I'm back from a moulder who runs vertical presses and still takes the runner out of each open mould by hand. They want a pneumatic swing sprue picker. It reaches in from the side, grips the runner, lifts it, draws back, swings aside, turns its wrist and lets go over a chute. We expect to sell 300 a year. It belongs in the middle of the market: price counts, but a stopped press costs more.

What the customer needs:

- **Payload:** runners up to 1 kg, with 30 N allowed for jerks. The sprue to grip is 3 to 10 mm thick.
- **Mounting:** the press has a pad with four M10 threads, 104 mm apart towards the mould and 140 mm across.
- **Runner position:** on the largest mould it lies 950 mm in front of the pad's middle, and must come straight back at least 400 mm before anything swings. Depending on the mould, it lies 370 to 480 mm above the pad.
- **Lift:** at least 65 mm, to free the sprue.
- **Drop:** to the left or the right, 60 to 90 degrees round, chosen at installation. The runner is turned by 180 degrees first.
- **Time:** no more than 2.5 s from entering the mould to being clear of it.
- **Room:** with the arm drawn back, at most 1.3 m long and 900 mm high above the pad.
- **Mass:** two fitters lift it on, so 45 kg at most.
- **Supplies:** single-phase 200 V, and air regulated to 0.49 MPa from a main that can reach 0.8 MPa.

The press must not close while the arm is inside, and it must know whether a runner is held. An emergency stop or an open guard has to take the force off the swing, reach and wrist, but the arm must not sink and the runner must not fall.

Setters change moulds several times a week. They want to set height and stroke with hand tools and read the height off the machine.

The designer's answer:

Every movement here runs between two ends, so each axis can be an air cylinder between stops. What needs thought is the overhang: a 1 kg runner 950 mm from the pad, on a machine that two people can lift.

**Where the load goes**

I put the swing axis 104 mm ahead of the pad's middle. With 450 mm of reach, the middle of the jaws travels from 418 to 868 mm ahead of that axis, or 522 to 972 mm from the pad. A runner at 950 mm is then drawn back 428 mm.

A telescopic arm would fold shorter, but 1.3 m is allowed and a single stage needs only one set of guides. The arm is a hardened steel pipe, 20 mm outside with a 2.5 mm wall, sliding in two lined bushes in the carriage. At full reach the jaws are 813 mm ahead of the carriage's front. The 30 N case gives 24.4 N m there, and 24,400 / 537 mm³ = 45 MPa. The arm's own weight adds about 20 MPa, so stiffness decides. The pipe bends over 495 mm, and 1 kg lowers the jaws by about 1.5 mm. A 16 mm pipe of the same wall would give 3.2 mm. The wrist's own weight adds roughly as much again, which the height setting takes out. The pipe's 15 mm bore also carries the wrist's tubes and the grip sensor's lead.

The reach cylinder lies beside the pipe, and its 12 mm rod joins the same head block 53 mm away, which stops the arm from rolling. With a 25 mm bore it gives 378 mm² x 0.49 = 185 N inward, for about 4.2 kg of moving mass. At the 0.7 m/s that the throttles allow, that mass brings 1.0 J. The outward push of 240 N over 11 mm adds 2.6 J, so each end gets a shock absorber. A steel sleeve around it takes the final stop 1 mm before the plunger bottoms. A block clamped on the pipe sets the stroke. It is 33 mm long, so that even against the tail block it ends the stroke with the piston 1 mm short of its cover.

Stopping a 1 kg runner from 1.1 m/s within 11 mm would take 55 N on average, more than the 30 N allowed. Before a machine carries its first runner, the throttles are therefore set to 0.7 m/s, or no less than 0.64 s for the full stroke. That takes 22 N on average; the first trial must show that the peak stays below 30 N.

**Lifting from above**

The carriage rides on two 16 mm hardened shafts, 160 mm apart. Two ball bushings on the near shaft, 62 mm between centres, take the tipping. I estimate 18.6 N m at rest, or 300 N each. With the payload at 30 N it is about 36 N m and 580 N, against a rating of 775 N. One bushing on the far shaft stops the carriage from turning.

A lift cylinder below the carriage won't go in: 48 mm is free there and the cylinder's body is 138 mm long. So it stands on a cross bracket above and pulls: 412 mm² x 0.49 = 202 N, against about 74 N of weight. Clamp levers let the bracket slide 132 mm on the shafts, and a separate lower stop follows it. Levers left loose would let the arm fall, so the bracket also hangs from the top plate on an M10 threaded rod, 36 mm to the left of the lift cylinder. A knurled hand nut on the plate carries it: 412 mm² x 0.8 = 330 N at most, or 6 MPa in the rod. To go up, the setter lifts some 8 kg and runs the nut down; to go down, the lower stop goes first and the bracket follows the nut. At 1.5 mm a turn, the 110 mm between the lowest and the highest runner takes 73 turns. That is the whole height adjustment, read by a pointer on a scale. Two extruded uprights tie the column's foot to its top plate, and one of them is also the duct for tubes.

**Swinging to either side with one cylinder**

A rotary actuator would need its own adjustable stops for angle and side. I hang a 32 x 100 mm cylinder under a lever, its tail 312 mm behind the axis, and clamp its rod eye in a curved slot behind the pivot. The slot is struck from the tail pin, so moving the eye leaves the home position alone. At 33.5 mm off centre the full stroke gives 90 degrees; at the slot's ends, 84 mm off, it gives 53. Either half of the slot chooses the side. In the middle the cylinder would point at the axis and have no lever arm, so a small plate bars that part.

The shortest lever arm is 312 x 33.5 / 251 = 41.6 mm, and the weaker side of the piston gives 339 N, so I have 14 N m. With the arm drawn back the inertia is about 0.66 kg m², which reaches 130 degrees a second in some 0.11 s. It brings 1.7 J to cushions good for 2.2 J. With the arm out, the payload alone would bring 1.9 J, so the controller swings only with the arm home. Two 6005 bearings 60 mm apart carry the column: 36 N m / 0.06 m = 600 N, small for that size.

**Turning and holding the runner**

A rack with a 16 mm piston at each end turns a 17-tooth pinion of module 0.8: 98 N x 6.8 mm = 0.67 N m. That holds a 1 kg runner whose centre is up to 68 mm off the wrist's axis, before friction.

The gripper has a 16 mm piston too. Less its spring, about 75 N remains. Pulling the finger tails directly would leave 37.5 x 24 / 50 = 18 N at each jaw. A 12 degree cone between two rollers multiplies that to 85 N without friction, and I count on 60 N. Holding 30 N between two jaws then takes a grip coefficient of 0.25, and the jaws have crossed vees that leave sharp teeth. They open 19.6 mm at the tip. A small inductive switch watches the cone's stem: it is on with a sprue between the jaws, and off with them open or shut empty.

**Making 300 a year**

This volume pays for jigs, a simple pattern and one extrusion die, not for press tools or die casting. Sheet covers and brackets and the valve box are laser-cut steel, mostly folded, with clinch nuts. The pedestal is welded from laser-cut S235. Carriage, blocks, pivot housing and wrist are milled from 6061-T6; the pivot's two bearing seats are bored in one pass, and the wrist's in one set-up. The lever is the exception: from solid it would start as a 14 kg billet (353 x 242 x 61 mm), so it is sand cast in A356 with a 6 mm roof and 1.5 degrees of draft on its flanks, then milled at its seats. The uprights need 228 m of 6063 section a year, and one profile serves both. Shafts and pins are turned; pinion, rack and cone are 42CrMo4. I buy the swing and lift cylinders, absorbers, bushings, valves, switches and regulator.

**Stopping without dropping**

Five double-solenoid valves stay as they are without current. An exhaust valve ahead of them then vents swing, reach and wrist, while pilot checks hold the lift and the grip. The pendant's stop button, the press's stop and its guard lie in series ahead of the relay that feeds the valves. Mould closing passes through two relay contacts in series, one worked directly by the home or swung-out switch, the other by the controller. The controller alone could only withhold mould closing, without telling the press whether a runner is held. So the grip switch also works a relay on the control board, whose contact closes while a runner is held and has two cores of its own in the press cable. A broken core reads as no runner.

One conduit runs from the valve box to the arm's tail. A second, 700 mm long, loops from the lever to the base for the full swing to either side. Tubes run down the near upright and along the lever.

**Putting it together**

Pedestal, electrics and pivot come first, then lever, shafts, carriage and top plate. Reach cylinder and arm follow. Wrist and gripper are built on the bench, where their cross pin is pressed in, and go on with four screws. The cross bracket's threaded rod is screwed in from above once the back panel is on, and its nut follows. The hood lifts off while the back panel keeps its tubes, and the base cover slides out sideways. The reach cylinder's covers unscrew, so its seals can be changed.

**Check against the brief**

- Payload 1 kg, 30 N: arm and bushings meet it by calculation, with about 65 MPa in the pipe, where shaft steel yields above 300 MPa, and 580 of 775 N on each near bushing; the grip is to be tested.
- Sprue 3 to 10 mm: the jaws' opening meets it; the switch is to be tested at both ends of the range.
- Pad: met, with four 11 mm holes at 104 x 140 mm.
- Runner at 950 mm, drawn back 400 mm: met, with 972 and 428 mm.
- Height 370 to 480 mm: met, 362 to 494 mm at the arm's axis.
- Lift 65 mm: met, 75 mm.
- Swing 60 to 90 degrees, either side: met, 53 to 90.
- Wrist 180 degrees: the angle is met, with a stop screw at each end; turning a full 1 kg runner is to be tested, since its centre may lie too far off the axis. Beyond 68 mm, less what friction takes, the wrist needs larger pistons, so the moulder must tell us where the heaviest runner's centre lies.
- Time 2.5 s: the strokes add up to about 1.9 s with the reach at 0.7 m/s; to be tested.
- Length and height: met, about 1,135 mm with the conduit's loop, and 793 mm to the tip of the threaded rod with the bracket right up.
- Mass 45 kg: estimated at 36 kg; to be weighed.
- Supplies: met; the power supply takes 100 to 240 V, and the reach barrel and its fittings are laid out for 0.8 MPa. The barrel's thinnest wall under pressure, 0.9 mm, then carries 0.8 x 27.2 / 1.8 = 12 MPa, against about 200 MPa at yield.
- Closing interlock and safe stop: provided in the circuit; to be tested.
- Runner signal: provided in the circuit, by a relay that the grip switch works; to be tested.
- Setting by hand: met for the stroke, with one hexagon key. Height needs only the clamp levers and the hand nut, and is read at the pointer, once the scale has figures: the model has only its lines yet; the nut has 7 mm free in front and 10 mm towards the lift cylinder, and is open behind. Whether a setter can turn it well there is to be tried on the first machine.
- Price: not costed.

Some weak spots stay open. The lift, the outward reach and the wrist have no end switches and are timed, so a slow cylinder shows up late. Each needs an end switch, unless the moulder, whom we have still to ask, can live with timing. The hand nut guards the cross bracket only while it lies on the top plate, so it must be run down before the levers are slackened. A setter who forgets can let the arm drop, so a catch that works without him has to be added. I don't yet accept the bracket's hold against an upward push, which is still by friction alone. If the carriage meets the lower stop before the cylinder ends its stroke, 491 mm² x 0.8 = 393 N pushes the bracket up, and its clamps need a pull test at 0.8 MPa. The base is bolted in one position, so its plate has no curved slot and no hand knob: they would set nothing and only add cost.

design.py (build123d, millimetres) builds the pieces and their assembly, and ends with product, the parts list, where each made piece names the folder of its shop programs. Its other words: bodies: what moves as one, the first standing still; joins: how the copies of a body hold; joints: a tree, each at 0 in the pose drawn; stops: copies that meet at the end of a range; loops: pins that close a linkage; couples: gears, screws, belts and cables; followers: pushed along until they touch; springs: their two ends; cables: drawn only; order: each copy with the way it comes from, and how far; show: about six seconds of the product at work; stands: false if it is held, hung or bolted down; mounted: what a wall, door or bench holds; beside: lies by the product; yearly: how many are made in a year; spec: the ratings, loads, sizes and flows of such a product; drives: what moves each axis; tools: tool points with their payload. Part 1 of 5:

FILE: design.py
"""Pneumatic swing sprue picker for vertical moulding presses: swing, lift, reach, wrist and gripper."""

import functools
from math import acos, asin, atan2, cos, degrees, hypot, pi, radians, sin, tan

from build123d import *


X, Y, Z = Vector(1, 0, 0), Vector(0, 1, 0), Vector(0, 0, 1)
BOTH = (1, -1)
CUT = Mode.SUBTRACT

# Standards
PORT, MAIN_PORT = 9.728, 13.157  # Rp1/8 and Rp1/4, for sealant-coated taper fittings
PITCH = {3: 0.5, 4: 0.7, 5: 0.8, 6: 1, 8: 1.25, 10: 1.5, PORT: 0.907, MAIN_PORT: 1.337, 14: 1.5, 16: 1.5, 22: 1.5, 25: 1.5, 27: 1, 30: 1.5}
CLEAR = {3: 3.4, 4: 4.5, 5: 5.5, 6: 6.6, 8: 9, 10: 11}
HEAD_ROOM = {3: 6.5, 4: 8, 5: 10, 6: 11, 8: 15}
ROD_PITCH = 1.25  # M10 x 1.25 piston rod ends
CLINCH = {3: (4.2, 6.3, 1.5), 4: (5.4, 7.9, 2)}  # self-clinching nuts: hole, body, height
LEAD_IN, PIN_PRESS = 0.5, 0.02
SKIN, SHEET, CHASSIS, STOUT, WEB, PLATE = 1.21, 1.52, 1.9, 2.66, 4.76, 9.53
SLIT = 2

# Axes
SWING_ANGLE, SWING_RANGE = -5, 90
LIFT_STROKE, REACH_STROKE, WRIST_RANGE = 75, 450, 180
ARM_Y, ARM_Z = -8, 362

# Pedestal
FOOT_X, FOOT_L, FOOT_W = -104, 156, 200
FOOT_BOLT_PITCH = (104, 140)
DECK_Z, DECK_REAR, DECK_FRONT, DECK_HALF = 110, -178, 174, 104
STAND_REAR, STAND_HALF, STAND_L, STAND_SOLE, STAND_SLOPE = -176, 50, 342, 142, 23
STAND_H = DECK_Z - 2 * PLATE
STAND_INNER = 2 * (STAND_HALF - WEB)
APRON_L = 195

# Base
BASE_FRONT, BASE_HALF, BASE_T = 176, 106, 23
BASE_BOLTS = [(x, s * 83) for x in (73, 152) for s in BOTH]
HOUSING_HALF_L, HOUSING_HALF_W, HOUSING_H = 30, 101, 102
HOUSING_Z = DECK_Z + BASE_T
HOUSING_TOP = HOUSING_Z + HOUSING_H
HOUSING_BOLTS = [(a * 19, b * 33) for a in BOTH for b in BOTH]
HOUSING_DOWELS = [(0, s * 33) for s in BOTH]
CHEEK_SCREW_X, CHEEK_SCREW_Z = 21, (9, 42)
ROD_RELIEF_L, ROD_RELIEF_H, ROD_RELIEF_Y = 6, 21, 72  # steps in housing and cheeks, which keep the swing rod 7 clear at 90 degrees
SHELF_REAR, SHELF_TOP, SHELF_T = -97, 203, 12.7
SHELF_SCREW_Y = (-88, -40, 40, 88)

# Pivot: two 6005 bearings
PIVOT_D, PIVOT_BEARING_D, PIVOT_BEARING_W, PIVOT_SPAN = 25, 47, 12, 60
COLLAR_D, COLLAR_H = 32, 10
INNER_SPACER, OUTER_SPACER = (25.2, 31), (41, 46.8)
CAP_T = 3.04
CAP_SCREWS = [(a * 16, b * 32) for a in BOTH for b in BOTH]

# Electric box
TRAY_REAR, TRAY_FRONT, TRAY_H = -200, -31, 49
TRAY_HALF = BASE_HALF - SKIN
TRAY_SCREWS = [(-168, -45), (-168, 25), (-40, -80), (-40, 70)]
LID_TOP_SCREWS = [(x, s * 96) for x in (-167, -107) for s in BOTH]
LID_SIDE_SCREWS = [(-132, 25), (-54, 25)]
NEAR_VENT, FAR_VENT = (-102, 20), (-81, 36)
SWITCH_X, FUSE_X, PANEL_Z = -162, -183, 21
INNER_FUSE_AT = (-187, -48)
GLAND_Y, GLAND_HOLE = (48, 80), 16.2
EARTH_AT, LOCK_WASHER_T = (-172, -12), 0.8
SUPPLY_AT, SUPPLY_SCREWS = (-95, -64), [(-41, -14), (41, 14)]
BOARD_AT, BOARD_L, BOARD_W, BOARD_T, STANDOFF_H = (-104, 22), 112, 126, 1.6, 8
BOARD_HOLES = [(a * (BOARD_L / 2 - 5), b * (BOARD_W / 2 - 5)) for a in BOTH for b in BOTH]
PLUG_BOX_Y, PLUG_BOX_TOP, PLUG_BOX_L, PLUG_BOX_W, PLUG_BOX_H = -6, 161, 58, 56, 43
PLUG_BOX_X = TRAY_REAR - PLUG_BOX_L / 2
PLUG_BOX_SCREWS, PLUG_WIRE_Z = [(s * 17, -34) for s in BOTH], -30
PLUG_FLOOR_SCREWS, PLUG_FLOOR_HALF = [(s * 15, -9) for s in BOTH], PLUG_BOX_W / 2 - SHEET - 0.15  # room for two powder coats
SOCKET_FLANGE, SOCKET_FLANGE_T, SOCKET_HOLE, SOCKET_PITCH = 31, 1.6, 25.5, 24.6  # MIL-DTL-26482 flange receptacle, shell 16
SOCKET_SCREWS = [(a * SOCKET_PITCH / 2, b * SOCKET_PITCH / 2) for a in BOTH for b in BOTH]
PLUG_ANGLE, PLUG_REACH, PLUG_AXIS_Z, PLUG_Z, PLUG_DEPTH = 130, 60, 17, 3, 9

# Lever
LEVER_Z = HOUSING_TOP + COLLAR_H
FRAME_HALF_L, FRAME_HALF_W, EAR_HALF_W = 28, 108, 121
LEVER_H, LEVER_EAR_T, LEVER_PARTING, LEVER_DRAFT, LEVER_WALL = 47, 8, 2, 1.5, 6
LEVER_TIP = -325
LEVER_PLAN = [(-20, 62), (-95, 44), (LEVER_TIP - 3, 16)]
LEVER_ROOT_H, LEVER_TIP_H = 44, 29
TAIL_X, LUG_D, LUG_H = -312, 22, 14
TAIL_EYE_W, TAIL_SEAT = 16, 14  # the tail pin's shoulder is let into the lug
CLIP_X, CLIP_Z, CLIP_RISE, CLIP_T = (-104, -233), 14, 17, 1.5
TIP_BRACKET_Z = 11

# Swing cylinder: 32 x 100
SWING_Z, SWING_STROKE = 223, 100
ANCHOR = (-63, -33.5)
SWING_CLOSED = hypot(ANCHOR[0] - TAIL_X, ANCHOR[1])
SWING_PORTS, SWING_PISTON_X, SWING_PISTON_L = (25, 168), 46, 20
SLOT_X, ANCHOR_WASHER_D = round(TAIL_X + SWING_CLOSED), 20
SLOT_STOP_SCREWS = [(SLOT_X + s * 13, 0) for s in BOTH]
ROD_END_L, ROD_END_W = 43, 14
LOCK_NUT_H = 5.3
ANCHOR_SEAT = SWING_Z - ROD_END_W / 2 - SHELF_TOP - 0.05

# Column
SHAFT_D, SHAFT_Y, SHAFT_L, SHAFT_SEAT = 16, 80, 380, 30
SHAFT_GROUND_D = SHAFT_D - 0.01  # g6
UPRIGHT_Z, UPRIGHT_L, UPRIGHT_DEPTH, UPRIGHT_WALL = LEVER_Z + LEVER_EAR_T, 380, 23, 2.2
UPRIGHT_FLANK, UPRIGHT_CROWN = 15, 12
UPRIGHT_PORT = (21.5, 6)
UPRIGHT_SCREWS = [(a * UPRIGHT_PORT[0], b * (FRAME_HALF_W + UPRIGHT_PORT[1])) for a in BOTH for b in BOTH]
WINDOWS = {"upper": (11, 337, 22, 64), "lower": (3, 73, 36, 62)}  # x, z, width, height
WINDOW_FLOOR, WINDOW_R = 12, 4
SCALE_L, SCALE_W, SCALE_T, SCALE_Z, SCALE_STEP = 340, 11, 0.61, 32, 5
TOP_Z, TOP_T, TOP_FRONT = 621, 24, 62
TOP_EAR_Z = UPRIGHT_Z + UPRIGHT_L - TOP_Z

# Lift
BRIDGE_Z, CLAMP_T, CLAMP_HALF_L, CLAMP_END, CLAMP_SCREW_Y = 475, 14, 15, 104, 96
LOWER_STOP_Z = LEVER_Z + LEVER_H + WEB
HEIGHT_SETTING = TOP_Z - BRIDGE_Z - CLAMP_T
HANGER_AT, HAND_NUT_H = (-4, 36), 14  # the cross bracket hangs from the top plate on a threaded rod, so that loose levers don't let the arm fall
HANGER_L = TOP_Z + TOP_T + HAND_NUT_H + 2 - BRIDGE_Z
LIFT_PORTS, LIFT_CAP_D = (10, 125), 27
NOSE_D, NOSE_NUT_H = 22, 8  # ISO 6432, 25 mm bore
UP_ABSORBER, DOWN_ABSORBER, REACH_ABSORBER_Y = (0, -48), (4, 24), 18
ABSORBER_D, ABSORBER_L, ABSORBER_STROKE, ABSORBER_BUTTON = 14, 57, 12, 5
SLEEVE_D, SLEEVE_L, SLEEVE_THREAD, PLUNGER_SPARE = 20, 45, 20, 1  # a sleeve locks each reach absorber, and ends the stroke before the plunger bottoms
BUSHING_D, BUSHING_L, BUSHING_SPAN, BUSHING_WAY_D = 28, 37, 62, 22  # LM16UU; at full reach the pair on the near shaft bears 300 N each, and is rated 775 N

# Carriage
CARRIAGE_REAR, CARRIAGE_FRONT, CARRIAGE_HALF_W, CARRIAGE_HALF_H = -38, 55, 64, 22
WING_HALF_L, WING_END, POINTER_FACE, SIDE_LOBE = 20, 100, -30, -52
CARRIAGE_BOSS_TOP, CARRIAGE_PAD_TOP = 30, 33
CARRIAGE_SLEEVE_END = CARRIAGE_PAD_TOP - BUSHING_SPAN - BUSHING_L - 2
BUSHING_TOPS = {1: CARRIAGE_HALF_H, -1: CARRIAGE_PAD_TOP}
KEEPER_SCREWS = [(a * 13, b * (SHAFT_Y + a * 13), BUSHING_TOPS[b]) for a in BOTH for b in BOTH]
POINTER_SCREW_Y, POINTER_Z = (82, 92), 10
RETURN_PORT_X = -27
HOME_SWITCH_SCREWS = [(-58, 4.5), (-58, -4.5)]

# Arm
CYLINDER_Y, SIDE_PIPE_Y = 45, -48
ROD_OFFSET = CYLINDER_Y - ARM_Y
BORE_D, BARREL_D, ROD_D, ROD_COVER_D = 25, 29, 12, 32
ROD_COVER_L, END_CAP_D, END_CAP_L, SPIGOT_L, PISTON_L, PISTON_CLEAR = 20, 30, 10, 15, 20, 1
BARREL_L = REACH_STROKE + PISTON_L + 2 * (PISTON_CLEAR + SPIGOT_L)
BARREL_FRONT = CARRIAGE_REAR - ROD_COVER_L
BARREL_REAR = BARREL_FRONT - BARREL_L
BARREL_THREAD, BARREL_THREAD_L, MOUTH_D, MOUTH_L = 27, 12.5, 27.2, 3.6  # M27 x 1 behind a plain mouth for the cover's O-ring
COVER_GROOVE, SMALL_GROOVE = (24.8, 2.1), (12.6, 2.6)  # floor diameter and width for O-rings 24 x 1.5 and 12 x 2
LIP_GROOVE, BAND_GROOVE, LIP_SEAL_Z = (19, 3.5), (22, 6), 6.75  # for two lip seals 25 x 19 x 3.25 and the wear band between them
ROD_SEAL_SEAT, ROD_WAY_D, ROD_COVER_CHAMBER = (18, 5), 12.5, (15, 15.5)  # for a rod seal 12 x 18 x 4.5
COVER_SEAT, COVER_SCREW_L, COVER_THREAD_L = 3, 50, 9  # the rod cover is let into the carriage, and four screws hold it port up
COVER_SCREWS = [(a * 8.8, b * 8.8) for a in BOTH for b in BOTH]
COVER_SCREW_X = CARRIAGE_REAR + COVER_SEAT - COVER_THREAD_L + COVER_SCREW_L
PISTON_D, PISTON_RECESS, BONDED_SEAL_T = BORE_D - 0.6, 11, 1
SPIGOT_SEAL_Z = COVER_GROOVE[1] / 2 - MOUTH_L
ROD_BUSH_D, ROD_BUSH_L = 14, 15
HEAD_X, HEAD_L, HEAD_HALF_H, HEAD_NEAR, HEAD_FAR = 100, 22, 20, -28, 68
ROD_SEATS = (3, 6)  # in the piston and in the head block
PISTON_X = BARREL_REAR + SPIGOT_L + PISTON_CLEAR
ROD_REAR = PISTON_X + PISTON_L - ROD_SEATS[0]
ROD_L = HEAD_X + ROD_SEATS[1] - ROD_REAR
GUIDE_D, GUIDE_WALL, GUIDE_BUSH_D, GUIDE_BUSH_L = 20, 2.5, 23, 20
ARM_TAIL, TAIL_BLOCK_L = -583, 17
GUIDE_L = HEAD_X + HEAD_L - ARM_TAIL
DOG_X, DOG_D, DOG_L, DOG_SCREW_L = 9, 4, 3, 12  # two dog points reach through the pipe's wall, and take the stroke stop's pull
SIDE_PIPE_D, SIDE_PIPE_WALL, SIDE_PIPE_L, SIDE_PIPE_SEAT, PIPE_CAP_D, PIPE_CAP_L = 18, 2, 245, 16, 23, 30
SIDE_PIPE_REAR = SIDE_LOBE + SIDE_PIPE_SEAT - SIDE_PIPE_L
PIPE_CAP_X = SIDE_PIPE_REAR + SIDE_PIPE_SEAT - PIPE_CAP_L
STOP_X, STOP_HALF_H, STOP_NEAR, PINCH_OFFSET = -388, 15, -24, 17
STOP_L = CARRIAGE_REAR - SLEEVE_L - REACH_STROKE - ARM_TAIL - TAIL_BLOCK_L  # slid back against the tail block, the stop still ends the stroke before the piston does
REACH_ABSORBER_OUT = SLEEVE_L - ABSORBER_BUTTON - PLUNGER_SPARE
TAIL_HALF_W, TAIL_PINCH_Z, TAIL_BOTTOM = 16, -28, -42
BRACKET_L, BRACKET_W, BRACKET_DROP, BRACKET_RISE = 36, 32, 20, 18
BRACKET_SCREWS = [(-11, s * 8.5) for s in BOTH]
FLAG_SCREWS = [(HEAD_L / 2, s * 5) for s in BOTH]

# Wrist: rack and pinion
MOUNT_X, MOUNT_NECK, MOUNT_L = HEAD_X + HEAD_L, 16, 38
MOUNT_SCREWS = [(a * 17, b * 13) for a in BOTH for b in BOTH]
MOUNT_HALF_W, LEAD_CLIP_AT, LEAD_CLIP_RISE, LEAD_PLUG_D, LEAD_PLUG_L, LEAD_PLUG_LEAN = 40, (27, -14), 11, 10, 56, 23
LEAD_CLIP_SLIT = 1
WRIST_X, WRIST_L, WRIST_HALF_W, WRIST_TOP, WRIST_BOTTOM = MOUNT_X + MOUNT_L, 44, 37, 20, -30
WRIST_SCREWS = [(s * 29, z) for s in BOTH for z in (14, -25)]
WRIST_CAP_T, WRIST_COVER_T, HUB_GAP = 9, 6, 1
WRIST_CAP_SCREWS = [(s * 16, z) for s in BOTH for z in (5, -17)]
WRIST_COVER_SCREWS = [(a * 11.5, b * 11.5) for a in BOTH for b in BOTH]
MODULE, TEETH, BACKLASH, RACK_GAPS, TOOTH_FACE = 0.8, 17, 0.06, 13, 16
PITCH_R = MODULE * TEETH / 2
SMALL_BORE, RACK_L, RACK_BAR_L, RACK_Z, RACK_SEAL = 16, 51.4, 37, -12, 22.2
RACK_LINE, WRIST_PISTON_L, STUD_L = -RACK_Z - PITCH_R, (RACK_L - RACK_BAR_L) / 2, 8
RACK_D, RACK_TRAVEL = SMALL_BORE - 0.08, radians(WRIST_RANGE) * PITCH_R
WRIST_STOP_OUT, WRIST_RECESS = WRIST_HALF_W - (RACK_L + RACK_TRAVEL) / 2, (13, 4)  # a stop screw in each cap sets that end by 5 degrees either way
SPINDLE_D, SPINDLE_BEARING_D, SPINDLE_BEARING_W, SPINDLE_FLOOR = 10, 19, 5, 4  # 6800
OUTPUT_D, OUTPUT_BEARING_D, OUTPUT_BEARING_W, END_FLOAT = 12, 24, 6, 0.15  # 6901
AIR_RECESS = (12, 1)  # lets the air onto a piston that lies on its stop
TOOL_X = WRIST_X + WRIST_L + WRIST_COVER_T + HUB_GAP
HUB_D, HUB_L, HUB_PIN_X, TOOL_L, TOOL_HALF_H, TOOL_PORT_X = 22, 34, 11, 59, 15, 47
PINION_TEETH_Z = (WRIST_L - TOOTH_FACE) / 2 - SPINDLE_FLOOR
FACE_SEAL = (21, 1.15)  # recess for an O-ring 18 x 1.5

# Gripper
GRIPPER_X, GRIPPER_L, GRIPPER_STEP, GRIPPER_SLOT_X = TOOL_X + TOOL_L, 107, 44, 52
GRIPPER_REAR, GRIPPER_NOSE = (34, 26), (28, 24)
GRIPPER_SCREWS = [(a * 13, b * 9) for a in BOTH for b in BOTH]
GRIPPER_BORE_L, GRIPPER_PISTON_L, WEDGE_D, WEDGE_ANGLE, WEDGE_L = 42, 8, 10, 12, 19.5
FINGER_PIVOT, FINGER_T, FINGER_L, JAW_ROOT, JAW_T, JAW_ANGLE = (98, 8), 14, 62, 24, 5, 9
ROLLER_AT, ROLLER_D, ROLLER_W = (-24, 0.2), 7, 6
JAW_SPRING_X, JAW_SPRING_FLOOR = 14, -1
RETURN_SPRING = {"wire": 1.1, "outer": 15.2, "active_coils": 9, "free_length": 56}
JAW_SPRING = {"wire": 0.6, "outer": 5.5, "active_coils": 10, "free_length": 21}
JAW_GROOVES, JAW_TEETH, JAW_TOOTH_H = range(42, 60, 4), range(-5, 6, 2), 0.9  # vees along and across the lift's pull, which leave sharp teeth
GRIP_SWITCH_X, GRIP_SWITCH_GAP, GRIP_SWITCH_L, SWITCH_PITCH, WEDGE_NECK = 61, 0.5, 18, 0.5, (7, 40.5, 45.7)
SWITCH_NUT_H = 2.7  # two thin nuts lock the switch and leave 6 mm of its barrel bare

# Valve box
BOX_X, BOX_Z, BOX_L, BOX_HALF, BOX_H, BOX_R = 15, TOP_Z + TOP_T, 156, 131, 140, 22
FLOOR_SCREWS = [(x, y) for x in (30, 53) for y in (-92, -30)] + [(30, 40), (30, 92)]
HOOD_SCREWS = [(s * 60, 11) for s in BOTH]  # a driver passes the hand nut
HOOD_TOP_SCREWS = [(11, s * 88) for s in BOTH]
DUCT_NOTCH = (-108, 31)
CONDUIT_HOLE, TUBE_HOLE, SPARE_HOLE, GROMMET_HOLE = (62, 119), (108, 119), (1, 105), 14
MANIFOLD_AT, MANIFOLD_H, MANIFOLD_HALF = (94, 68), 24, 54
MANIFOLD_SCREWS, MANIFOLD_SINK = [(-s * 22, s * 49) for s in BOTH], 4
VALVE_Y, VALVE_H, VALVE_PORT_X, SILENCER_X = (-36, -18, 0, 18, 36), 28, 9, 14
CHECK_SPACER_H, MANIFOLD_INLET_Y, VALVE_PLUG_Y = 16, -36, -62
DUMP_AT, DUMP_H, DUMP_SINK, DUMP_SCREWS = (MANIFOLD_AT[0], -38), 40, 20, [(-s * 21, s * 14) for s in BOTH]
JUNCTION_AT, JUNCTION_L, JUNCTION_W = (114, -82), 90, 36
JUNCTION_HOLES = [(a * (JUNCTION_L / 2 - 5), b * (JUNCTION_W / 2 - 5)) for a in BOTH for b in BOTH]
FEED_HOLE = (144, 104)
REGULATOR_AT, REGULATOR_BRACKET_T = (105, 112, 608), 3.42
REGULATOR_TURN = -25  # turned outward, so that a coupler socket passes the upright
REGULATOR_SCREWS = [(42, 630), (54, 630)]

# Pendant
PENDANT_AT, PENDANT_ANGLE, PENDANT_L, PENDANT_W, PENDANT_H = (69, -203, 100), -2, 214, 102, 30
PENDANT_SCREWS = [(s * 88, 13) for s in BOTH]
STOP_BUTTON_AT, LAMP_WINDOW_X, LAMP_WINDOW_T, KEYPAD_X = (91, -32), 48, 1, -34
RESET_BUTTON_AT = (STOP_BUTTON_AT[0], -STOP_BUTTON_AT[1])
KEY_SWITCH_X, KEY_SWITCH_Z = 52, 17
KEY_BOARD_X, KEY_BOARD_L, KEY_BOARD_W = 5, 110, 80
KEY_BOARD_HOLES = [(a * (KEY_BOARD_L / 2 - 5), b * (KEY_BOARD_W / 2 - 5)) for a in BOTH for b in BOTH]
COIL_AT, COIL_R, COIL_CABLE_D, COIL_LAYERS = (36, -232), 104, 9, 13


# Features
def on(at, along=Z, across=None):
    """The place whose z points along and whose x points across."""
    along = Vector(along)
    return Plane(Vector(at), x_dir=across or (Y if abs(along.X) > 0.9 else X), z_dir=along).location


def block(x0, x1, y0, y1, z0, z1, mode=Mode.ADD):
    with Locations(((x0 + x1) / 2, (y0 + y1) / 2, (z0 + z1) / 2)):
        Box(abs(x1 - x0), abs(y1 - y0), abs(z1 - z0), mode=mode)


def boss(at, along, d, length, mode=Mode.ADD):
    add(Solid.make_cylinder(d / 2, length, Plane(Vector(at), z_dir=along)), mode=mode)


def outline(corners):
    """A face through corners (u, v) or (u, v, radius)."""
    turn = sum(a[0] * b[1] - b[0] * a[1] for a, b in zip(corners, corners[1:] + corners[:1]))
    face = Face(Wire.make_polygon([c[:2] for c in (corners if turn > 0 else corners[::-1])]))
    for u, v, r in (c for c in corners if len(c) == 3 and c[2]):
        face = face.fillet_2d(r, [face.vertices().sort_by_distance((u, v, 0))[0]])
    return face


def oblong(u0, u1, v0, v1, r=0):
    return [(u0, v0, r), (u1, v0, r), (u1, v1, r), (u0, v1, r)]


def prism(corners, axis, start, end, mode=Mode.ADD, taper=0):
    """Extrudes an outline along "x" (drawn in y, z), "y" (in x, z) or "z" (in x, y)."""
    plane, way = {"x": (Plane.YZ.offset(start), X), "y": (Plane.XZ.offset(-start), Y), "z": (Plane.XY.offset(start), Z)}[axis]
    extrude(plane * outline(corners), abs(end - start), dir=way if end > start else -way, taper=taper, mode=mode)


def hexagon(flats, z0, z1, mode=Mode.ADD):
    r = flats / 2 / cos(pi / 6)
    prism([(r * cos(k * pi / 3), r * sin(k * pi / 3)) for k in range(6)], "z", z0, z1, mode)


def turned(profile, mode=Mode.ADD):
    """Revolves a profile of (diameter, z) about z."""
    revolve(Plane.XZ * outline([(d / 2, *rest) for d, *rest in profile]), Axis.Z, mode=mode)


def groove(d, z, size):
    """The profile points of a seal groove at z in the diameter d."""
    floor, width = size
    return [(d, z - width / 2), (floor, z - width / 2), (floor, z + width / 2), (d, z + width / 2)]


def folded(path, t, axis, start, end):
    """Sheet bent square along a path on its outside, which turns left; a third number is an outside radius."""
    ways = [(Vector(b[:2]) - Vector(a[:2])).normalized() for a, b in zip(path, path[1:])]
    inward = [Vector(-w.Y, w.X) * t for w in ways]
    shifts = [inward[0], *(a + b for a, b in zip(inward, inward[1:])), inward[-1]]
    radii = [0, *(c[2] if len(c) == 3 else 2 * t for c in path[1:-1]), 0]
    outer = [(c[0], c[1], r) for c, r in zip(path, radii)]
    inner = [(c[0] + s.X, c[1] + s.Y, r and r - t) for c, s, r in zip(path, shifts, radii)]
    prism(outer + inner[::-1], axis, start, end)


def drill(p, points, along, d, depth, through=False, tap=False, pitch=None, core=None, fit=False, flat=False, head=None):
    """Holes, kept in the piece's hole table. tap: a thread; fit: H7 with a lead-in; flat: a flat floor; head: a counterbore (diameter, depth)."""
    if not hasattr(p, "holes"):
        p.blank, p.holes = p.part, []
    pitch = (pitch or PITCH[d]) if tap else None
    pilot = round(d - pitch + 0.001, 1) if tap else d
    core = depth if through or not tap else core or depth + 2 * pitch
    mouth = [(head[0], 0), head, (d, head[1])] if head else [(d + 2 * LEAD_IN, 0), (d, LEAD_IN)] if fit else [(d, 0)]
    floor = [(pilot, depth), (pilot, core)] if core > depth else []
    point = 0 if through or flat or fit else pilot / 2 / tan(radians(70))
    with BuildPart(mode=Mode.PRIVATE) as tool:
        turned([(0, -0.3), (mouth[0][0], -0.3), *mouth, (d, depth), *floor, (0, core + point)])
    add([on(at, along) * tool.part for at in points], mode=CUT)
    p.holes += [dict(at=tuple(Vector(at)), along=tuple(along), d=d, depth=depth, through=through, pitch=pitch, pilot=pilot, core=core, fit=fit, flat=flat, head=head) for at in points]


def lead_in(p, at, along, d):
    """A chamfer at the far mouth of a bore, kept in the hole table as a hole of no depth."""
    add(Solid.make_cone(d / 2 + LEAD_IN, d / 2 - LEAD_IN, 2 * LEAD_IN, Plane(Vector(at), z_dir=along)), mode=CUT)
    p.holes.append(dict(at=tuple(at), along=tuple(along), d=d, depth=0, pitch=None, head=None))


def piece(make):
    """Builds a piece once, and keeps its blank before drilling and its hole table."""

    @functools.cache
    @functools.wraps(make)
    def built(*args):
        p = make(*args)
        part = p.part
        HOLE_TABLES[make.__name__, args] = getattr(p, "blank", part), getattr(p, "holes", [])
        return part

    return built


HOLE_TABLES = {}


def at_x(x, points):
    return [(x, y, z) for y, z in points]


def at_y(y, points):
    return [(x, y, z) for x, z in points]


def at_z(z, points, origin=(0, 0)):
    return [(origin[0] + x, origin[1] + y, z) for x, y in points]


# Pedestal
@piece
def make_foot():
    with BuildPart() as p:
        with BuildSketch():
            RectangleRounded(FOOT_L, FOOT_W, 4)
            with GridLocations(*FOOT_BOLT_PITCH, 2, 2):
                Circle(CLEAR[10] / 2, mode=CUT)  # M10 bolts into the press
        extrude(amount=PLATE)
    return p


@piece
def make_stand_side():
    nose = (STAND_L - STAND_SOLE) * tan(radians(STAND_SLOPE))
    with BuildPart() as p:
        prism([(0, 0), (STAND_SOLE, 0), (STAND_L, nose), (STAND_L, STAND_H), (0, STAND_H)], "z", 0, WEB)
    return p


@piece
def make_stand_back():
    with BuildPart() as p:
        prism(oblong(-STAND_INNER / 2, STAND_INNER / 2, 0, STAND_H), "z", 0, WEB)
    return p


@piece
def make_stand_apron():
    with BuildPart() as p:
        prism(oblong(0, APRON_L, -STAND_INNER / 2, STAND_INNER / 2), "z", 0, WEB)
    return p


@piece
def make_deck():
    with BuildPart() as p:
        prism(oblong(DECK_REAR, DECK_FRONT, -DECK_HALF, DECK_HALF, 3), "z", 0, PLATE)
        prism(oblong(-150, 135, -36, 36, 10), "z", 0, PLATE, CUT)
        for at in at_z(0, SUPPLY_SCREWS, SUPPLY_AT):
            boss(at, Z, 10, PLATE, CUT)  # room for the power supply's screws
        for size, points in ((6, BASE_BOLTS), (4, TRAY_SCREWS)):
            drill(p, at_z(PLATE, points), -Z, size, PLATE, through=True, tap=True)
    return p


# Base and pivot
@piece
def make_base_plate():
    step = HOUSING_HALF_L + 5
    side = [(-HOUSING_HALF_L, HOUSING_HALF_W, 0), (step, HOUSING_HALF_W, 4.9), (step, BASE_HALF, 0), (BASE_FRONT, BASE_HALF, 2)]
    with BuildPart() as p:
        prism(side + [(x, -y, r) for x, y, r in side[::-1]], "z", 0, BASE_T)
        drill(p, at_z(BASE_T, BASE_BOLTS), -Z, CLEAR[6], BASE_T, through=True, head=(HEAD_ROOM[6], 7))
        drill(p, at_z(0, HOUSING_BOLTS), Z, CLEAR[8], BASE_T, through=True, head=(HEAD_ROOM[8], 9))
        drill(p, at_z(BASE_T, HOUSING_DOWELS), -Z, 6 - PIN_PRESS, BASE_T, through=True, fit=True)
        for s in BOTH:
            drill(p, [(a * CHEEK_SCREW_X, s * HOUSING_HALF_W, CHEEK_SCREW_Z[0]) for a in BOTH], Y * -s, 5, 13, tap=True)
    return p


@piece
def make_pivot_housing():
    with BuildPart() as p:
        prism(oblong(-HOUSING_HALF_L, HOUSING_HALF_L, -HOUSING_HALF_W, HOUSING_HALF_W), "z", 0, HOUSING_H)
        for s in BOTH:
            prism(oblong(-23, 23, s * 44, s * 80, 10), "z", 0, 54, CUT)
            prism(oblong(-HOUSING_HALF_L - 10, ROD_RELIEF_L - HOUSING_HALF_L, s * ROD_RELIEF_Y, s * (HOUSING_HALF_W + 10), 5), "z", HOUSING_H - ROD_RELIEF_H, HOUSING_H, CUT)
        drill(p, [(0, 0, HOUSING_H)], -Z, 41, HOUSING_H, through=True, flat=True)
        drill(p, [(0, 0, HOUSING_H)], -Z, PIVOT_BEARING_D, PIVOT_SPAN + PIVOT_BEARING_W, fit=True)
        drill(p, at_z(HOUSING_H, CAP_SCREWS), -Z, 4, 11, tap=True)
        drill(p, at_z(0, HOUSING_BOLTS), Z, 8, 19, tap=True)
        drill(p, at_z(0, HOUSING_DOWELS), Z, 6.1, 12)
        drill(p, [(HOUSING_HALF_L, y, SHELF_TOP - SHELF_T / 2 - HOUSING_Z) for y in SHELF_SCREW_Y], -X, CLEAR[6], 2 * HOUSING_HALF_L, through=True, head=(HEAD_ROOM[6], 7))
        for s in BOTH:
            drill(p, [(a * CHEEK_SCREW_X, s * HOUSING_HALF_W, CHEEK_SCREW_Z[1] - BASE_T) for a in BOTH], Y * -s, 5, 13, tap=True)
    return p


@piece
def make_cheek():
    with BuildPart() as p:
        with BuildSketch():
            RectangleRounded(2 * HOUSING_HALF_L, HOUSING_TOP - DECK_Z, 2, align=(Align.CENTER, Align.MIN))
            with Locations(*[(s * CHEEK_SCREW_X, z) for s in BOTH for z in CHEEK_SCREW_Z]):
                Circle(CLEAR[5] / 2, mode=CUT)
            with Locations(*[(s * HOUSING_HALF_L, HOUSING_TOP - DECK_Z) for s in BOTH]):
                RectangleRounded(2 * ROD_RELIEF_L, 2 * ROD_RELIEF_H, 3, mode=CUT)
        extrude(amount=WEB)
    return p


@piece
def make_slotted_plate():
    """The slot is struck from the cylinder's tail pin."""
    spread = degrees(asin(84 / SWING_CLOSED))
    with BuildPart() as p:
        prism([(-HOUSING_HALF_L, -HOUSING_HALF_W), (-HOUSING_HALF_L, HOUSING_HALF_W), (SHELF_REAR, HOUSING_HALF_W, 10), (SHELF_REAR, -HOUSING_HALF_W, 10)], "z", 0, SHELF_T)
        with BuildSketch():
            SlotArc(Edge.make_circle(SWING_CLOSED, Plane((TAIL_X, 0, 0)), -spread, spread), CLEAR[10])
        extrude(amount=SHELF_T, mode=CUT)
        drill(p, [(-HOUSING_HALF_L, y, SHELF_T / 2) for y in SHELF_SCREW_Y], -X, 6, 14, tap=True)
        drill(p, at_z(0, SLOT_STOP_SCREWS), Z, 4, 8, tap=True)
    return p


@piece
def make_slot_stop():
    """Bars the middle of the slot from below: the anchor pin's washer meets it where the swing is 90 degrees."""
    half = -ANCHOR[1] - ANCHOR_WASHER_D / 2
    with BuildPart() as p:
        with BuildSketch():
            with Locations((SLOT_X, 0)):
                RectangleRounded(38, 2 * half, 3)
            with Locations(*SLOT_STOP_SCREWS):
                Circle(CLEAR[4] / 2, mode=CUT)
        extrude(amount=CHASSIS)
    return p


@piece
def make_pivot_shaft():
    d, low, top = PIVOT_D, -PIVOT_SPAN - PIVOT_BEARING_W, COLLAR_H + LEVER_H - 1
    spigot = d - 0.02
    with BuildPart() as p:
        turned([(0, low - 11), (d - 3, low - 11), (d, low - 9.5), (d, low - 1), (d - 2.4, low - 1), (d - 2.4, low + 2), (d, low + 2), (d, 0), (COLLAR_D, 0),
                (COLLAR_D, COLLAR_H), (spigot, COLLAR_H), (spigot, top - 1), (d - 2, top), (0, top)])
        drill(p, [(0, 0, top)], -Z, 8, 17, tap=True)
    return p


@piece
def make_pivot_spacer():
    with BuildPart() as p:
        turned(oblong(*INNER_SPACER, 0, PIVOT_SPAN - PIVOT_BEARING_W))
    return p


@piece
def make_outer_spacer():
    with BuildPart() as p:
        turned(oblong(*OUTER_SPACER, 0, PIVOT_SPAN - PIVOT_BEARING_W))
    return p


@piece
def make_bearing_cap():
    with BuildPart() as p:
        with BuildSketch():
            RectangleRounded(56, 82, 12)
            Circle(20, mode=CUT)
            with Locations(*CAP_SCREWS):
                Circle(CLEAR[4] / 2, mode=CUT)
        extrude(amount=CAP_T)
    return p


@piece
def make_end_washer():
    with BuildPart() as p:
        with BuildSketch():
            Circle(20)
            Circle(CLEAR[8] / 2, mode=CUT)
        extrude(amount=WEB)
    return p


@piece
def make_anchor_pin():
    seat, neck = ANCHOR_SEAT, ANCHOR_SEAT + ROD_END_W + 0.1
    tip = neck + 9.5  # two turns through the thin lock nut, and under the heads of the uprights' screws, which pass over the slot's ends
    with BuildPart() as p:
        turned([(0, -27), (8, -27), (10, -26), (10, 0), (32, 0), (32, seat - 3), (16, seat), (9.96, seat), (9.96, neck), (8, neck), (8, tip - LEAD_IN), (7, tip), (0, tip)])
        drill(p, [(0, 16, 5)], -Y, 6, 32, through=True)  # for a bar that holds the pin while its nut is tightened
    return p


# Electric box
def vent(x, z):
    return oblong(x - 14, x + 14, z - 3, z + 3, 2.9)


@piece
def make_tray():
    top, lip = TRAY_H - SKIN, TRAY_HALF - 17
    with BuildPart() as p:
        folded([(-lip, top), (-TRAY_HALF, top), (-TRAY_HALF, 0), (TRAY_HALF, 0), (TRAY_HALF, top), (lip, top)], CHASSIS, "x", TRAY_REAR + 3 * CHASSIS, TRAY_FRONT)
        folded([(TRAY_REAR, top - 0.3), (TRAY_REAR, 0), (TRAY_REAR + 10, 0)], CHASSIS, "y", 3 * CHASSIS - TRAY_HALF, TRAY_HALF - 3 * CHASSIS)
        prism(vent(*NEAR_VENT), "y", -BASE_HALF, 5 - BASE_HALF, CUT)
        prism(oblong(-120, -65, 10, 39, 4), "y", BASE_HALF - 5, BASE_HALF, CUT)  # way to the programming header
        block(SWITCH_X - 6.4, SWITCH_X + 6.4, -BASE_HALF, 5 - BASE_HALF, PANEL_Z - 9.6, PANEL_Z + 9.6, CUT)
        boss((FUSE_X, -BASE_HALF, PANEL_Z), Y, 12.2, 5, CUT)
        plug_top = PLUG_BOX_TOP - DECK_Z
        for y in GLAND_Y:
            boss((TRAY_REAR, y, PANEL_Z), X, GLAND_HOLE, CHASSIS, CUT)
        boss((TRAY_REAR, PLUG_BOX_Y, plug_top + PLUG_WIRE_Z), X, GROMMET_HOLE, CHASSIS, CUT)
        for y, z in PLUG_BOX_SCREWS:
            boss((TRAY_REAR, PLUG_BOX_Y + y, plug_top + z), X, CLEAR[3], CHASSIS, CUT)
        for at in at_z(0, TRAY_SCREWS):
            boss(at, Z, CLEAR[4], CHASSIS, CUT)
        drill(p, at_z(0, BOARD_HOLES, BOARD_AT), Z, 4.2, CHASSIS, through=True)
        drill(p, at_z(0, [EARTH_AT]), Z, 4, CHASSIS, through=True)
        drill(p, at_z(0, SUPPLY_SCREWS, SUPPLY_AT) + at_z(0, [INNER_FUSE_AT]), Z, CLINCH[3][0], CHASSIS, through=True)
        drill(p, at_z(top, LID_TOP_SCREWS), -Z, CLINCH[4][0], CHASSIS, through=True)
        drill(p, at_y(TRAY_HALF, LID_SIDE_SCREWS), -Y, CLINCH[4][0], CHASSIS, through=True)
    return p


@piece
def make_base_cover():
    """Slides off sideways, under the swing drive."""
    with BuildPart() as p:
        folded([(BASE_HALF, TRAY_H), (-BASE_HALF, TRAY_H), (-BASE_HALF, 0.5)], SKIN, "x", TRAY_REAR, TRAY_FRONT)
        for opening in (vent(*NEAR_VENT), oblong(FUSE_X - 10, SWITCH_X + 11, PANEL_Z - 14, PANEL_Z + 17, 2)):
            prism(opening, "y", -BASE_HALF - 1, 5 - BASE_HALF, CUT)
        for at in at_z(TRAY_H, LID_TOP_SCREWS):
            boss(at, -Z, CLEAR[4], SKIN, CUT)
    return p


@piece
def make_side_cover():
    with BuildPart() as p:
        prism(oblong(TRAY_REAR, TRAY_FRONT, 0.5, TRAY_H - SKIN - 0.5, 1), "z", 0, SKIN)
        prism(vent(*FAR_VENT), "z", 0, SKIN, CUT)
        for at in at_z(0, LID_SIDE_SCREWS):
            boss(at, Z, CLEAR[4], SKIN, CUT)
    return p


def open_box(length, width, height, t):
    """A top at z = 0 with four walls folded down; the long walls close the corners."""
    a, b = length / 2, width / 2
    folded([(b, -height), (b, 0), (-b, 0), (-b, -height)], t, "x", 2.5 * t - a, a - 2.5 * t)
    folded([(a, -height), (a, 0), (-a, 0), (-a, -height)], t, "y", 2.5 * t - b, b - 2.5 * t)
    for s in BOTH:
        block(-a, a, s * b, s * (b - t), -height, -2.5 * t)
        block(s * a, s * (a - t), t + 0.5 - b, b - t - 0.5, -height, -2.5 * t)


@piece
def make_plug_box():
    with BuildPart() as p:
        open_box(PLUG_BOX_L, PLUG_BOX_W, PLUG_BOX_H, SHEET)
        boss((0, 0, 0), -Z, SOCKET_HOLE, SHEET, CUT)
        boss((PLUG_BOX_L / 2, 0, PLUG_WIRE_Z), -X, GROMMET_HOLE, SHEET, CUT)
        for at in at_y(-PLUG_BOX_W / 2, PLUG_FLOOR_SCREWS):
            boss(at, Y, CLEAR[3], PLUG_BOX_W, CUT)
        drill(p, at_x(PLUG_BOX_L / 2, PLUG_BOX_SCREWS), -X, CLINCH[3][0], SHEET, through=True)
        drill(p, at_z(0, SOCKET_SCREWS), -Z, CLINCH[3][0], SHEET, through=True)
    return p


@piece
def make_plug_box_floor():
    half, length, top = PLUG_FLOOR_HALF, PLUG_BOX_L / 2 - SHEET - 0.5, PLUG_BOX_H - 4
    with BuildPart() as p:
        folded([(-half, top), (-half, 0), (half, 0), (half, top)], SKIN, "x", -length, length)
        for s in BOTH:
            drill(p, [(x, s * half, PLUG_BOX_H + z) for x, z in PLUG_FLOOR_SCREWS], Y * -s, CLINCH[3][0], SKIN, through=True)
    return p


# Lever
def lever_ceiling(drop):
    """What lies over the lever's sloping back, lowered by drop."""
    rise = (LEVER_ROOT_H - LEVER_TIP_H) / -LEVER_TIP
    return [(x, LEVER_ROOT_H + x * rise - drop) for x in (LEVER_TIP - 20, 0)] + [(0, 80), (LEVER_TIP - 20, 80)]


@functools.cache
def lever_hollows():
    """The rooms that the cores leave under the lever."""
    with BuildPart() as p:
        prism([(-34, -50, 6), (-34, 50, 6), (-95, 37, 40), (-280, 15, 6), (-280, -15, 6), (-95, -37, 40)], "z", LEVER_PARTING, LEVER_H, taper=2)
        prism(lever_ceiling(LEVER_WALL), "y", -80, 80, CUT)
        for s in BOTH:
            prism(oblong(-20, 20, s * 24, s * 64, 7), "z", -3, LEVER_H - 9, taper=2)
        fillet([e for f in p.faces().filter_by(lambda f: f.normal_at().Z > 0.9) for e in f.edges()], 3)
    return p.part


@functools.cache
def lever_casting(stock=0):
    """The lever's outside with its draft, and with stock on the faces that are machined."""
    plan = [(x, y, r) for (x, y), r in zip(LEVER_PLAN, (0, 60, 0))]
    foot = lambda inset: outline(oblong(inset - FRAME_HALF_L, FRAME_HALF_L + 3 - inset, inset - EAR_HALF_W, EAR_HALF_W - inset, 3 - inset))
    with BuildPart() as arm:
        prism(plan + [(x, -y, r) for x, y, r in plan[::-1]], "z", LEVER_PARTING, LEVER_H, taper=LEVER_DRAFT)
        prism(lever_ceiling(0), "y", -80, 80, CUT)
        back = arm.faces().filter_by(lambda f: f.normal_at().Z > 0.9)[0]
        fillet([e for e in back.edges() if abs(e.center().Y) > 1], 3)
    with BuildPart() as p:
        for z in (LEVER_H + stock, -stock):
            loft([Plane.XY.offset(LEVER_PARTING) * foot(0), Plane.XY.offset(z) * foot(abs(z - LEVER_PARTING) * tan(radians(LEVER_DRAFT)))], ruled=True)
        add(arm.part)
        drop = LUG_H + stock + LEVER_PARTING
        add(Solid.make_cone(LUG_D / 2, LUG_D / 2 - drop * tan(radians(2)), drop, Plane((TAIL_X, 0, LEVER_PARTING), z_dir=-Z)))
        for s in BOTH:
            wall, floor = FRAME_HALF_W + stock, LEVER_EAR_T + stock
            prism([(s * (wall + stock), floor, stock), (s * 140, floor), (s * 140, 60), (s * wall, 60)], "x", -40, 40, CUT)
    return p.part


def clip_seat(x):
    """The place of a cable clip on the lever's near flank; its x runs along the lever."""
    (x0, y0), (x1, y1) = LEVER_PLAN[1:]
    run = Vector(x0 - x1, y1 - y0).normalized()
    out = Vector(run.Y, -run.X)
    lean = radians(LEVER_DRAFT)
    at = Vector(x, -y0 + (x - x0) * run.Y / run.X, CLIP_Z) - out * ((CLIP_Z - LEVER_PARTING) * tan(lean))
    return Plane(at, x_dir=run, z_dir=out * cos(lean) + Z * sin(lean))


@piece
def make_lever():
    with BuildPart() as p:
        add(lever_casting())
        add(lever_hollows(), mode=CUT)
        block(LEVER_TIP, FRAME_HALF_L, -130, 130, -20, 60, Mode.INTERSECT)
        drill(p, [(0, 0, LEVER_H)], -Z, PIVOT_D, LEVER_H, through=True, fit=True)
        drill(p, [(0, s * SHAFT_Y, LEVER_H) for s in BOTH], -Z, SHAFT_D, SHAFT_SEAT, fit=True)
        drill(p, [(FRAME_HALF_L, s * SHAFT_Y, LEVER_H - SHAFT_SEAT / 2) for s in BOTH], -X, 6, 22, tap=True)
        drill(p, at_z(0, UPRIGHT_SCREWS), Z, CLEAR[5], LEVER_EAR_T, through=True)
        drill(p, [(TAIL_X, 0, -LUG_H)], Z, 8, TAIL_SEAT + 16, tap=True)
        drill(p, [(TAIL_X, 0, -LUG_H)], Z, 10, TAIL_SEAT, fit=True)
        drill(p, [(LEVER_TIP, v, TIP_BRACKET_Z - u) for u, v in BRACKET_SCREWS], X, 3, 8, tap=True)
        for seat in map(clip_seat, CLIP_X):
            drill(p, [seat.origin], -seat.z_dir, 4, 8, through=True, tap=True)
    return p


@piece
def make_conduit_bracket():
    with BuildPart() as p:
        folded([(-BRACKET_RISE, 0), (BRACKET_DROP, 0), (BRACKET_DROP, BRACKET_L), (-BRACKET_RISE, BRACKET_L)], STOUT, "y", -BRACKET_W / 2, BRACKET_W / 2)
        boss((0, 0, 0), Z, GLAND_HOLE, BRACKET_L, CUT)
        for u, v in BRACKET_SCREWS:
            boss((u, v, 0), Z, CLEAR[3], STOUT, CUT)
            boss((u, v, BRACKET_L), -Z, HEAD_ROOM[3], STOUT, CUT)  # way in for the driver
    return p


# Column
@piece
def make_lift_shaft():
    d = SHAFT_GROUND_D
    with BuildPart() as p:
        turned([(0, 0), (d - 2, 0), (d, 1), (d, SHAFT_L - 1), (d - 2, SHAFT_L), (0, SHAFT_L)])
    return p


def upright_skin(grow=0):
    """The outside of the uprights' section, grown all round."""
    slope = atan2(UPRIGHT_DEPTH - UPRIGHT_FLANK, FRAME_HALF_L - UPRIGHT_CROWN)
    side = [(FRAME_HALF_L + grow, -grow, max(1.5 + grow, 0.5)), (FRAME_HALF_L + grow, UPRIGHT_FLANK + grow * tan(pi / 4 - slope / 2), max(3 + grow, 0.5)),
            (UPRIGHT_CROWN + grow * tan(slope / 2), UPRIGHT_DEPTH + grow, 20 + grow)]
    return side + [(-x, y, r) for x, y, r in side[::-1]]


@functools.cache
def upright_section():
    x, y = UPRIGHT_PORT
    inside = upright_skin(-UPRIGHT_WALL)
    side = [(x - 4.5, UPRIGHT_WALL, 1), (x - 4.5, y + 4.5, 4), (FRAME_HALF_L - UPRIGHT_WALL, y + 4.5, 1), *inside[1:3]]
    with BuildSketch() as section:
        add(outline(upright_skin()))
        add(outline(side + [(-u, v, r) for u, v, r in side[::-1]]), mode=CUT)
        with Locations((x, y), (-x, y)):
            Circle(2.1, mode=CUT)
    return section.sketch


def window(name, grow=0):
    x, z, width, height = WINDOWS[name]
    return oblong(x - width / 2 - grow, x + width / 2 + grow, z - height / 2 - grow, z + height / 2 + grow, WINDOW_R + grow)


def upright(windows):
    with BuildPart() as p:
        extrude(upright_section(), UPRIGHT_L, dir=Z)
        for name in windows:
            prism(window(name), "y", WINDOW_FLOOR, UPRIGHT_DEPTH + 1, CUT)
        for z, way in ((0, Z), (UPRIGHT_L, -Z)):
            drill(p, [(s * UPRIGHT_PORT[0], UPRIGHT_PORT[1], z) for s in BOTH], way, 5, 15, tap=True)
    return p


@piece
def make_upright():
    return upright([])


@piece
def make_duct_upright():
    return upright(WINDOWS)


def scale_ticks():
    """Place and length of each tick."""
    return [(y, 7 if k % 10 == 0 else 5 if k % 2 == 0 else 3) for k, y in enumerate(range(10, SCALE_L - 9, SCALE_STEP))]


@piece
def make_scale():
    with BuildPart() as p:
        prism(oblong(0, SCALE_W, 0, SCALE_L, 1), "z", 0, SCALE_T)
        p.blank, p.holes = p.part, []
        with BuildSketch(Plane.XY.offset(SCALE_T)):
            for y, length in scale_ticks():
                with Locations((SCALE_W - 1 - length / 2, y)):
                    Rectangle(length, 0.2)
        extrude(amount=-0.3, mode=CUT)
    return p


@piece
def make_top_plate():
    a, b, c = FRAME_HALF_L, FRAME_HALF_W, EAR_HALF_W
    side = [(15, 17, 14), (-a, 17, 2), (-a, c, 2), (-15, c, 1), (-15, b, 5), (15, b, 5), (15, c, 1), (a, c, 2), (a, b, 5), (TOP_FRONT, b, 2)]
    with BuildPart() as p:
        prism(side + [(x, -y, r) for x, y, r in side[::-1]], "z", 0, TOP_T)
        prism([(-a - 1, 0), (-16, 0), (-16, 44, 7), (-a - 1, 44)], "z", 0, TOP_T, CUT)
        for s in BOTH:
            block(-a - 1, TOP_FRONT, s * b, s * (c + 1), 0, TOP_EAR_Z, CUT)
        drill(p, [(0, s * SHAFT_Y, 0) for s in BOTH], Z, SHAFT_D, TOP_T, through=True, fit=True)
        drill(p, at_z(0, [UP_ABSORBER]), Z, 25, TOP_T, through=True)
        drill(p, at_z(TOP_T, [HANGER_AT]), -Z, CLEAR[10], TOP_T, through=True)
        drill(p, [(-a, s * SHAFT_Y, 8) for s in BOTH], X, 6, 22, tap=True)
        drill(p, at_z(TOP_T, UPRIGHT_SCREWS), -Z, CLEAR[5], TOP_T - TOP_EAR_Z, through=True, head=(9.5, 5.5))
        drill(p, at_z(TOP_T, FLOOR_SCREWS), -Z, 5, 12, tap=True)
        drill(p, [(x, b, z - TOP_Z) for x, z in REGULATOR_SCREWS], -Y, 5, 12, tap=True)
    return p


def shaft_clamp(p, side):
    """A slit eye for a lift shaft, drawn shut by an M6 clamp lever."""
    drill(p, [(0, side * SHAFT_Y, CLAMP_T)], -Z, SHAFT_D + 0.03, CLAMP_T, through=True, fit=True)
    drill(p, [(-CLAMP_HALF_L, side * CLAMP_SCREW_Y, CLAMP_T / 2)], X, 6, 2 * CLAMP_HALF_L, through=True, tap=True, head=(CLEAR[6], CLAMP_HALF_L))
    block(-SLIT / 2, SLIT / 2, side * SHAFT_Y, side * CLAMP_END, 0, CLAMP_T, CUT)


@piece
def make_cross_bracket():
    with BuildPart() as p:
        prism(oblong(-CLAMP_HALF_L, CLAMP_HALF_L, -CLAMP_END, CLAMP_END, 1), "z", 0, CLAMP_T)
        drill(p, [(0, 0, CLAMP_T)], -Z, NOSE_D, CLAMP_T, through=True, tap=True)
        drill(p, at_z(CLAMP_T, [UP_ABSORBER]), -Z, ABSORBER_D, CLAMP_T, through=True, tap=True)
        drill(p, at_z(CLAMP_T, [HANGER_AT]), -Z, 10, CLAMP_T, through=True, tap=True)
        for side in BOTH:
            shaft_clamp(p, side)
    return p

@piece
def make_lower_stop():
    with BuildPart() as p:
        prism([(-CLAMP_HALF_L, 12, 6), (CLAMP_HALF_L, 12, 6), (CLAMP_HALF_L, CLAMP_END, 1), (-CLAMP_HALF_L, CLAMP_END, 1)], "z", 0, CLAMP_T)
        shaft_clamp(p, 1)
    return p


# Carriage
@piece
def make_carriage():
    h, w, wing = CARRIAGE_HALF_H, CARRIAGE_HALF_W, WING_HALF_L
    with BuildPart() as p:
        prism([(CARRIAGE_FRONT, -w, 2), (CARRIAGE_FRONT, w, 4), (wing, w, 10), (wing, WING_END, 5), (POINTER_FACE, WING_END, 2), (POINTER_FACE, w + 8, 10), (CARRIAGE_REAR, w, 2),
               (CARRIAGE_REAR, -34, 10), (SIDE_LOBE, -34, 2), (SIDE_LOBE, -w, 2), (-wing, -w, 10), (-wing, -WING_END, 5), (wing, -WING_END, 5), (wing, -w, 10)], "z", -h, h)
        boss((0, 0, h), Z, 20, CARRIAGE_BOSS_TOP - h)
        boss((0, -SHAFT_Y, -h), -Z, 37, -h - CARRIAGE_SLEEVE_END)
        prism(oblong(-wing, wing, -WING_END, wing - SHAFT_Y, 5), "z", h, CARRIAGE_PAD_TOP)
        for side, span, bottom in ((1, 0, -h), (-1, BUSHING_SPAN, CARRIAGE_SLEEVE_END)):
            mouth = [(0, side * SHAFT_Y, BUSHING_TOPS[side])]
            drill(p, mouth, -Z, BUSHING_WAY_D, BUSHING_TOPS[side] - bottom, through=True)
            drill(p, mouth, -Z, BUSHING_D, span + BUSHING_L, fit=True)
        drill(p, KEEPER_SCREWS, -Z, 4, 11, tap=True)
        drill(p, [(0, 0, CARRIAGE_BOSS_TOP)], -Z, 10, 14.5, tap=True, pitch=ROD_PITCH)
        drill(p, at_z(-h, [DOWN_ABSORBER]), Z, ABSORBER_D, 2 * h, through=True, tap=True)
        length = CARRIAGE_FRONT - CARRIAGE_REAR
        drill(p, [(CARRIAGE_REAR, ARM_Y, 0)], X, GUIDE_BUSH_D, length, through=True, fit=True)
        lead_in(p, (CARRIAGE_FRONT, ARM_Y, 0), -X, GUIDE_BUSH_D)
        drill(p, [(CARRIAGE_REAR, CYLINDER_Y, 0)], X, ROD_WAY_D, length, through=True)
        drill(p, [(CARRIAGE_REAR, CYLINDER_Y, 0)], X, ROD_COVER_D, COVER_SEAT, fit=True)
        drill(p, [(CARRIAGE_FRONT, CYLINDER_Y, 0)], -X, ROD_BUSH_D, ROD_BUSH_L, fit=True)
        cover_screws = [(CYLINDER_Y + y, z) for y, z in COVER_SCREWS]
        drill(p, at_x(CARRIAGE_REAR, cover_screws), X, CLEAR[4], COVER_SCREW_X - CARRIAGE_REAR, through=True)
        drill(p, at_x(CARRIAGE_FRONT, cover_screws), -X, 7.5, CARRIAGE_FRONT - COVER_SCREW_X, flat=True)
        for x, way in ((CARRIAGE_REAR, X), (CARRIAGE_FRONT, -X)):
            drill(p, [(x, REACH_ABSORBER_Y, 0)], way, ABSORBER_D, 21, tap=True, core=29)
        drill(p, [(SIDE_LOBE, SIDE_PIPE_Y, 0)], X, 8, 28)  # return air
        drill(p, [(SIDE_LOBE, SIDE_PIPE_Y, 0)], X, SIDE_PIPE_D + 0.1, SIDE_PIPE_SEAT, fit=True)
        drill(p, [(RETURN_PORT_X, SIDE_PIPE_Y, h)], -Z, PORT, 8, tap=True, core=h)
        drill(p, [(POINTER_FACE, y, POINTER_Z) for y in POINTER_SCREW_Y], X, 3, 8, tap=True)
        drill(p, at_x(CARRIAGE_FRONT, HOME_SWITCH_SCREWS), -X, 3, 9, tap=True)
    return p


@piece
def make_bushing_spacer():
    d, length = BUSHING_D - 0.1, BUSHING_SPAN - BUSHING_L
    with BuildPart() as p:
        turned([(BUSHING_WAY_D, 0), (d - 1, 0), (d, LEAD_IN), (d, length - LEAD_IN), (d - 1, length), (BUSHING_WAY_D, length)])
    return p


@piece
def make_stop_sleeve():
    d, bore = SLEEVE_D, ABSORBER_D + 0.5
    with BuildPart() as p:
        turned([(0, 0), (d - 1, 0), (d, LEAD_IN), (d, SLEEVE_L - LEAD_IN), (d - 1, SLEEVE_L), (bore, SLEEVE_L), (bore, SLEEVE_THREAD), (0, SLEEVE_THREAD)])
        drill(p, [(0, 0, 0)], Z, ABSORBER_D, SLEEVE_THREAD, through=True, tap=True)
        for way in (X.rotate(Axis.Z, angle) for angle in (30, 90, 150)):
            drill(p, [way * (d / 2) + Z * (SLEEVE_L - 7)], -way, 4, d, through=True)  # for a pin spanner, from above
    return p


@piece
def make_pointer():
    with BuildPart() as p:
        prism([(75, -6, 1), (128, -6, 3), (136, 0, 1), (128, 6, 3), (75, 6, 1)], "z", 0, STOUT)
        for y in POINTER_SCREW_Y:
            boss((y, 0, 0), Z, CLEAR[3], STOUT, CUT)
    return p


# Reach cylinder and arm
def tube(d, wall, length):
    with BuildPart() as p:
        with BuildSketch():
            Circle(d / 2)
            Circle(d / 2 - wall, mode=CUT)
        extrude(amount=length)
    return p


def barrel_mouth(thread_d):
    """Each end's bore by depth: a 15 degree lead-in for the O-ring, the thread, and a 15 degree cone that closes the piston's lips."""
    core, slope = BARREL_THREAD - 1.1, 2 * tan(radians(15))
    cone = BARREL_THREAD_L + 1.5
    return [(MOUTH_D + 1.5 * slope, 0), (MOUTH_D, 1.5), (MOUTH_D, MOUTH_L), (thread_d or core, MOUTH_L), (thread_d or core, BARREL_THREAD_L), *[(core, BARREL_THREAD_L)] * bool(thread_d),
            (core, cone), (BORE_D, cone + (core - BORE_D) / slope)]


@piece
def make_barrel():
    mouth = barrel_mouth(BARREL_THREAD)
    with BuildPart() as p:
        turned([(BARREL_D, 0), *mouth, *[(d, BARREL_L - z) for d, z in mouth[::-1]], (BARREL_D, BARREL_L)])
    return p


@piece
def make_guide_pipe():
    d, bore = GUIDE_D, GUIDE_D - 2 * GUIDE_WALL
    with BuildPart() as p:
        turned([(bore, 0), (d - 2 * LEAD_IN, 0), (d, LEAD_IN), (d, GUIDE_L - LEAD_IN), (d - 2 * LEAD_IN, GUIDE_L), (bore, GUIDE_L)])
        drill(p, [(0, d / 2, GUIDE_L - HEAD_L + DOG_X)], -Y, DOG_D, d, through=True)
    return p


@piece
def make_side_pipe():
    return tube(SIDE_PIPE_D, SIDE_PIPE_WALL, SIDE_PIPE_L)
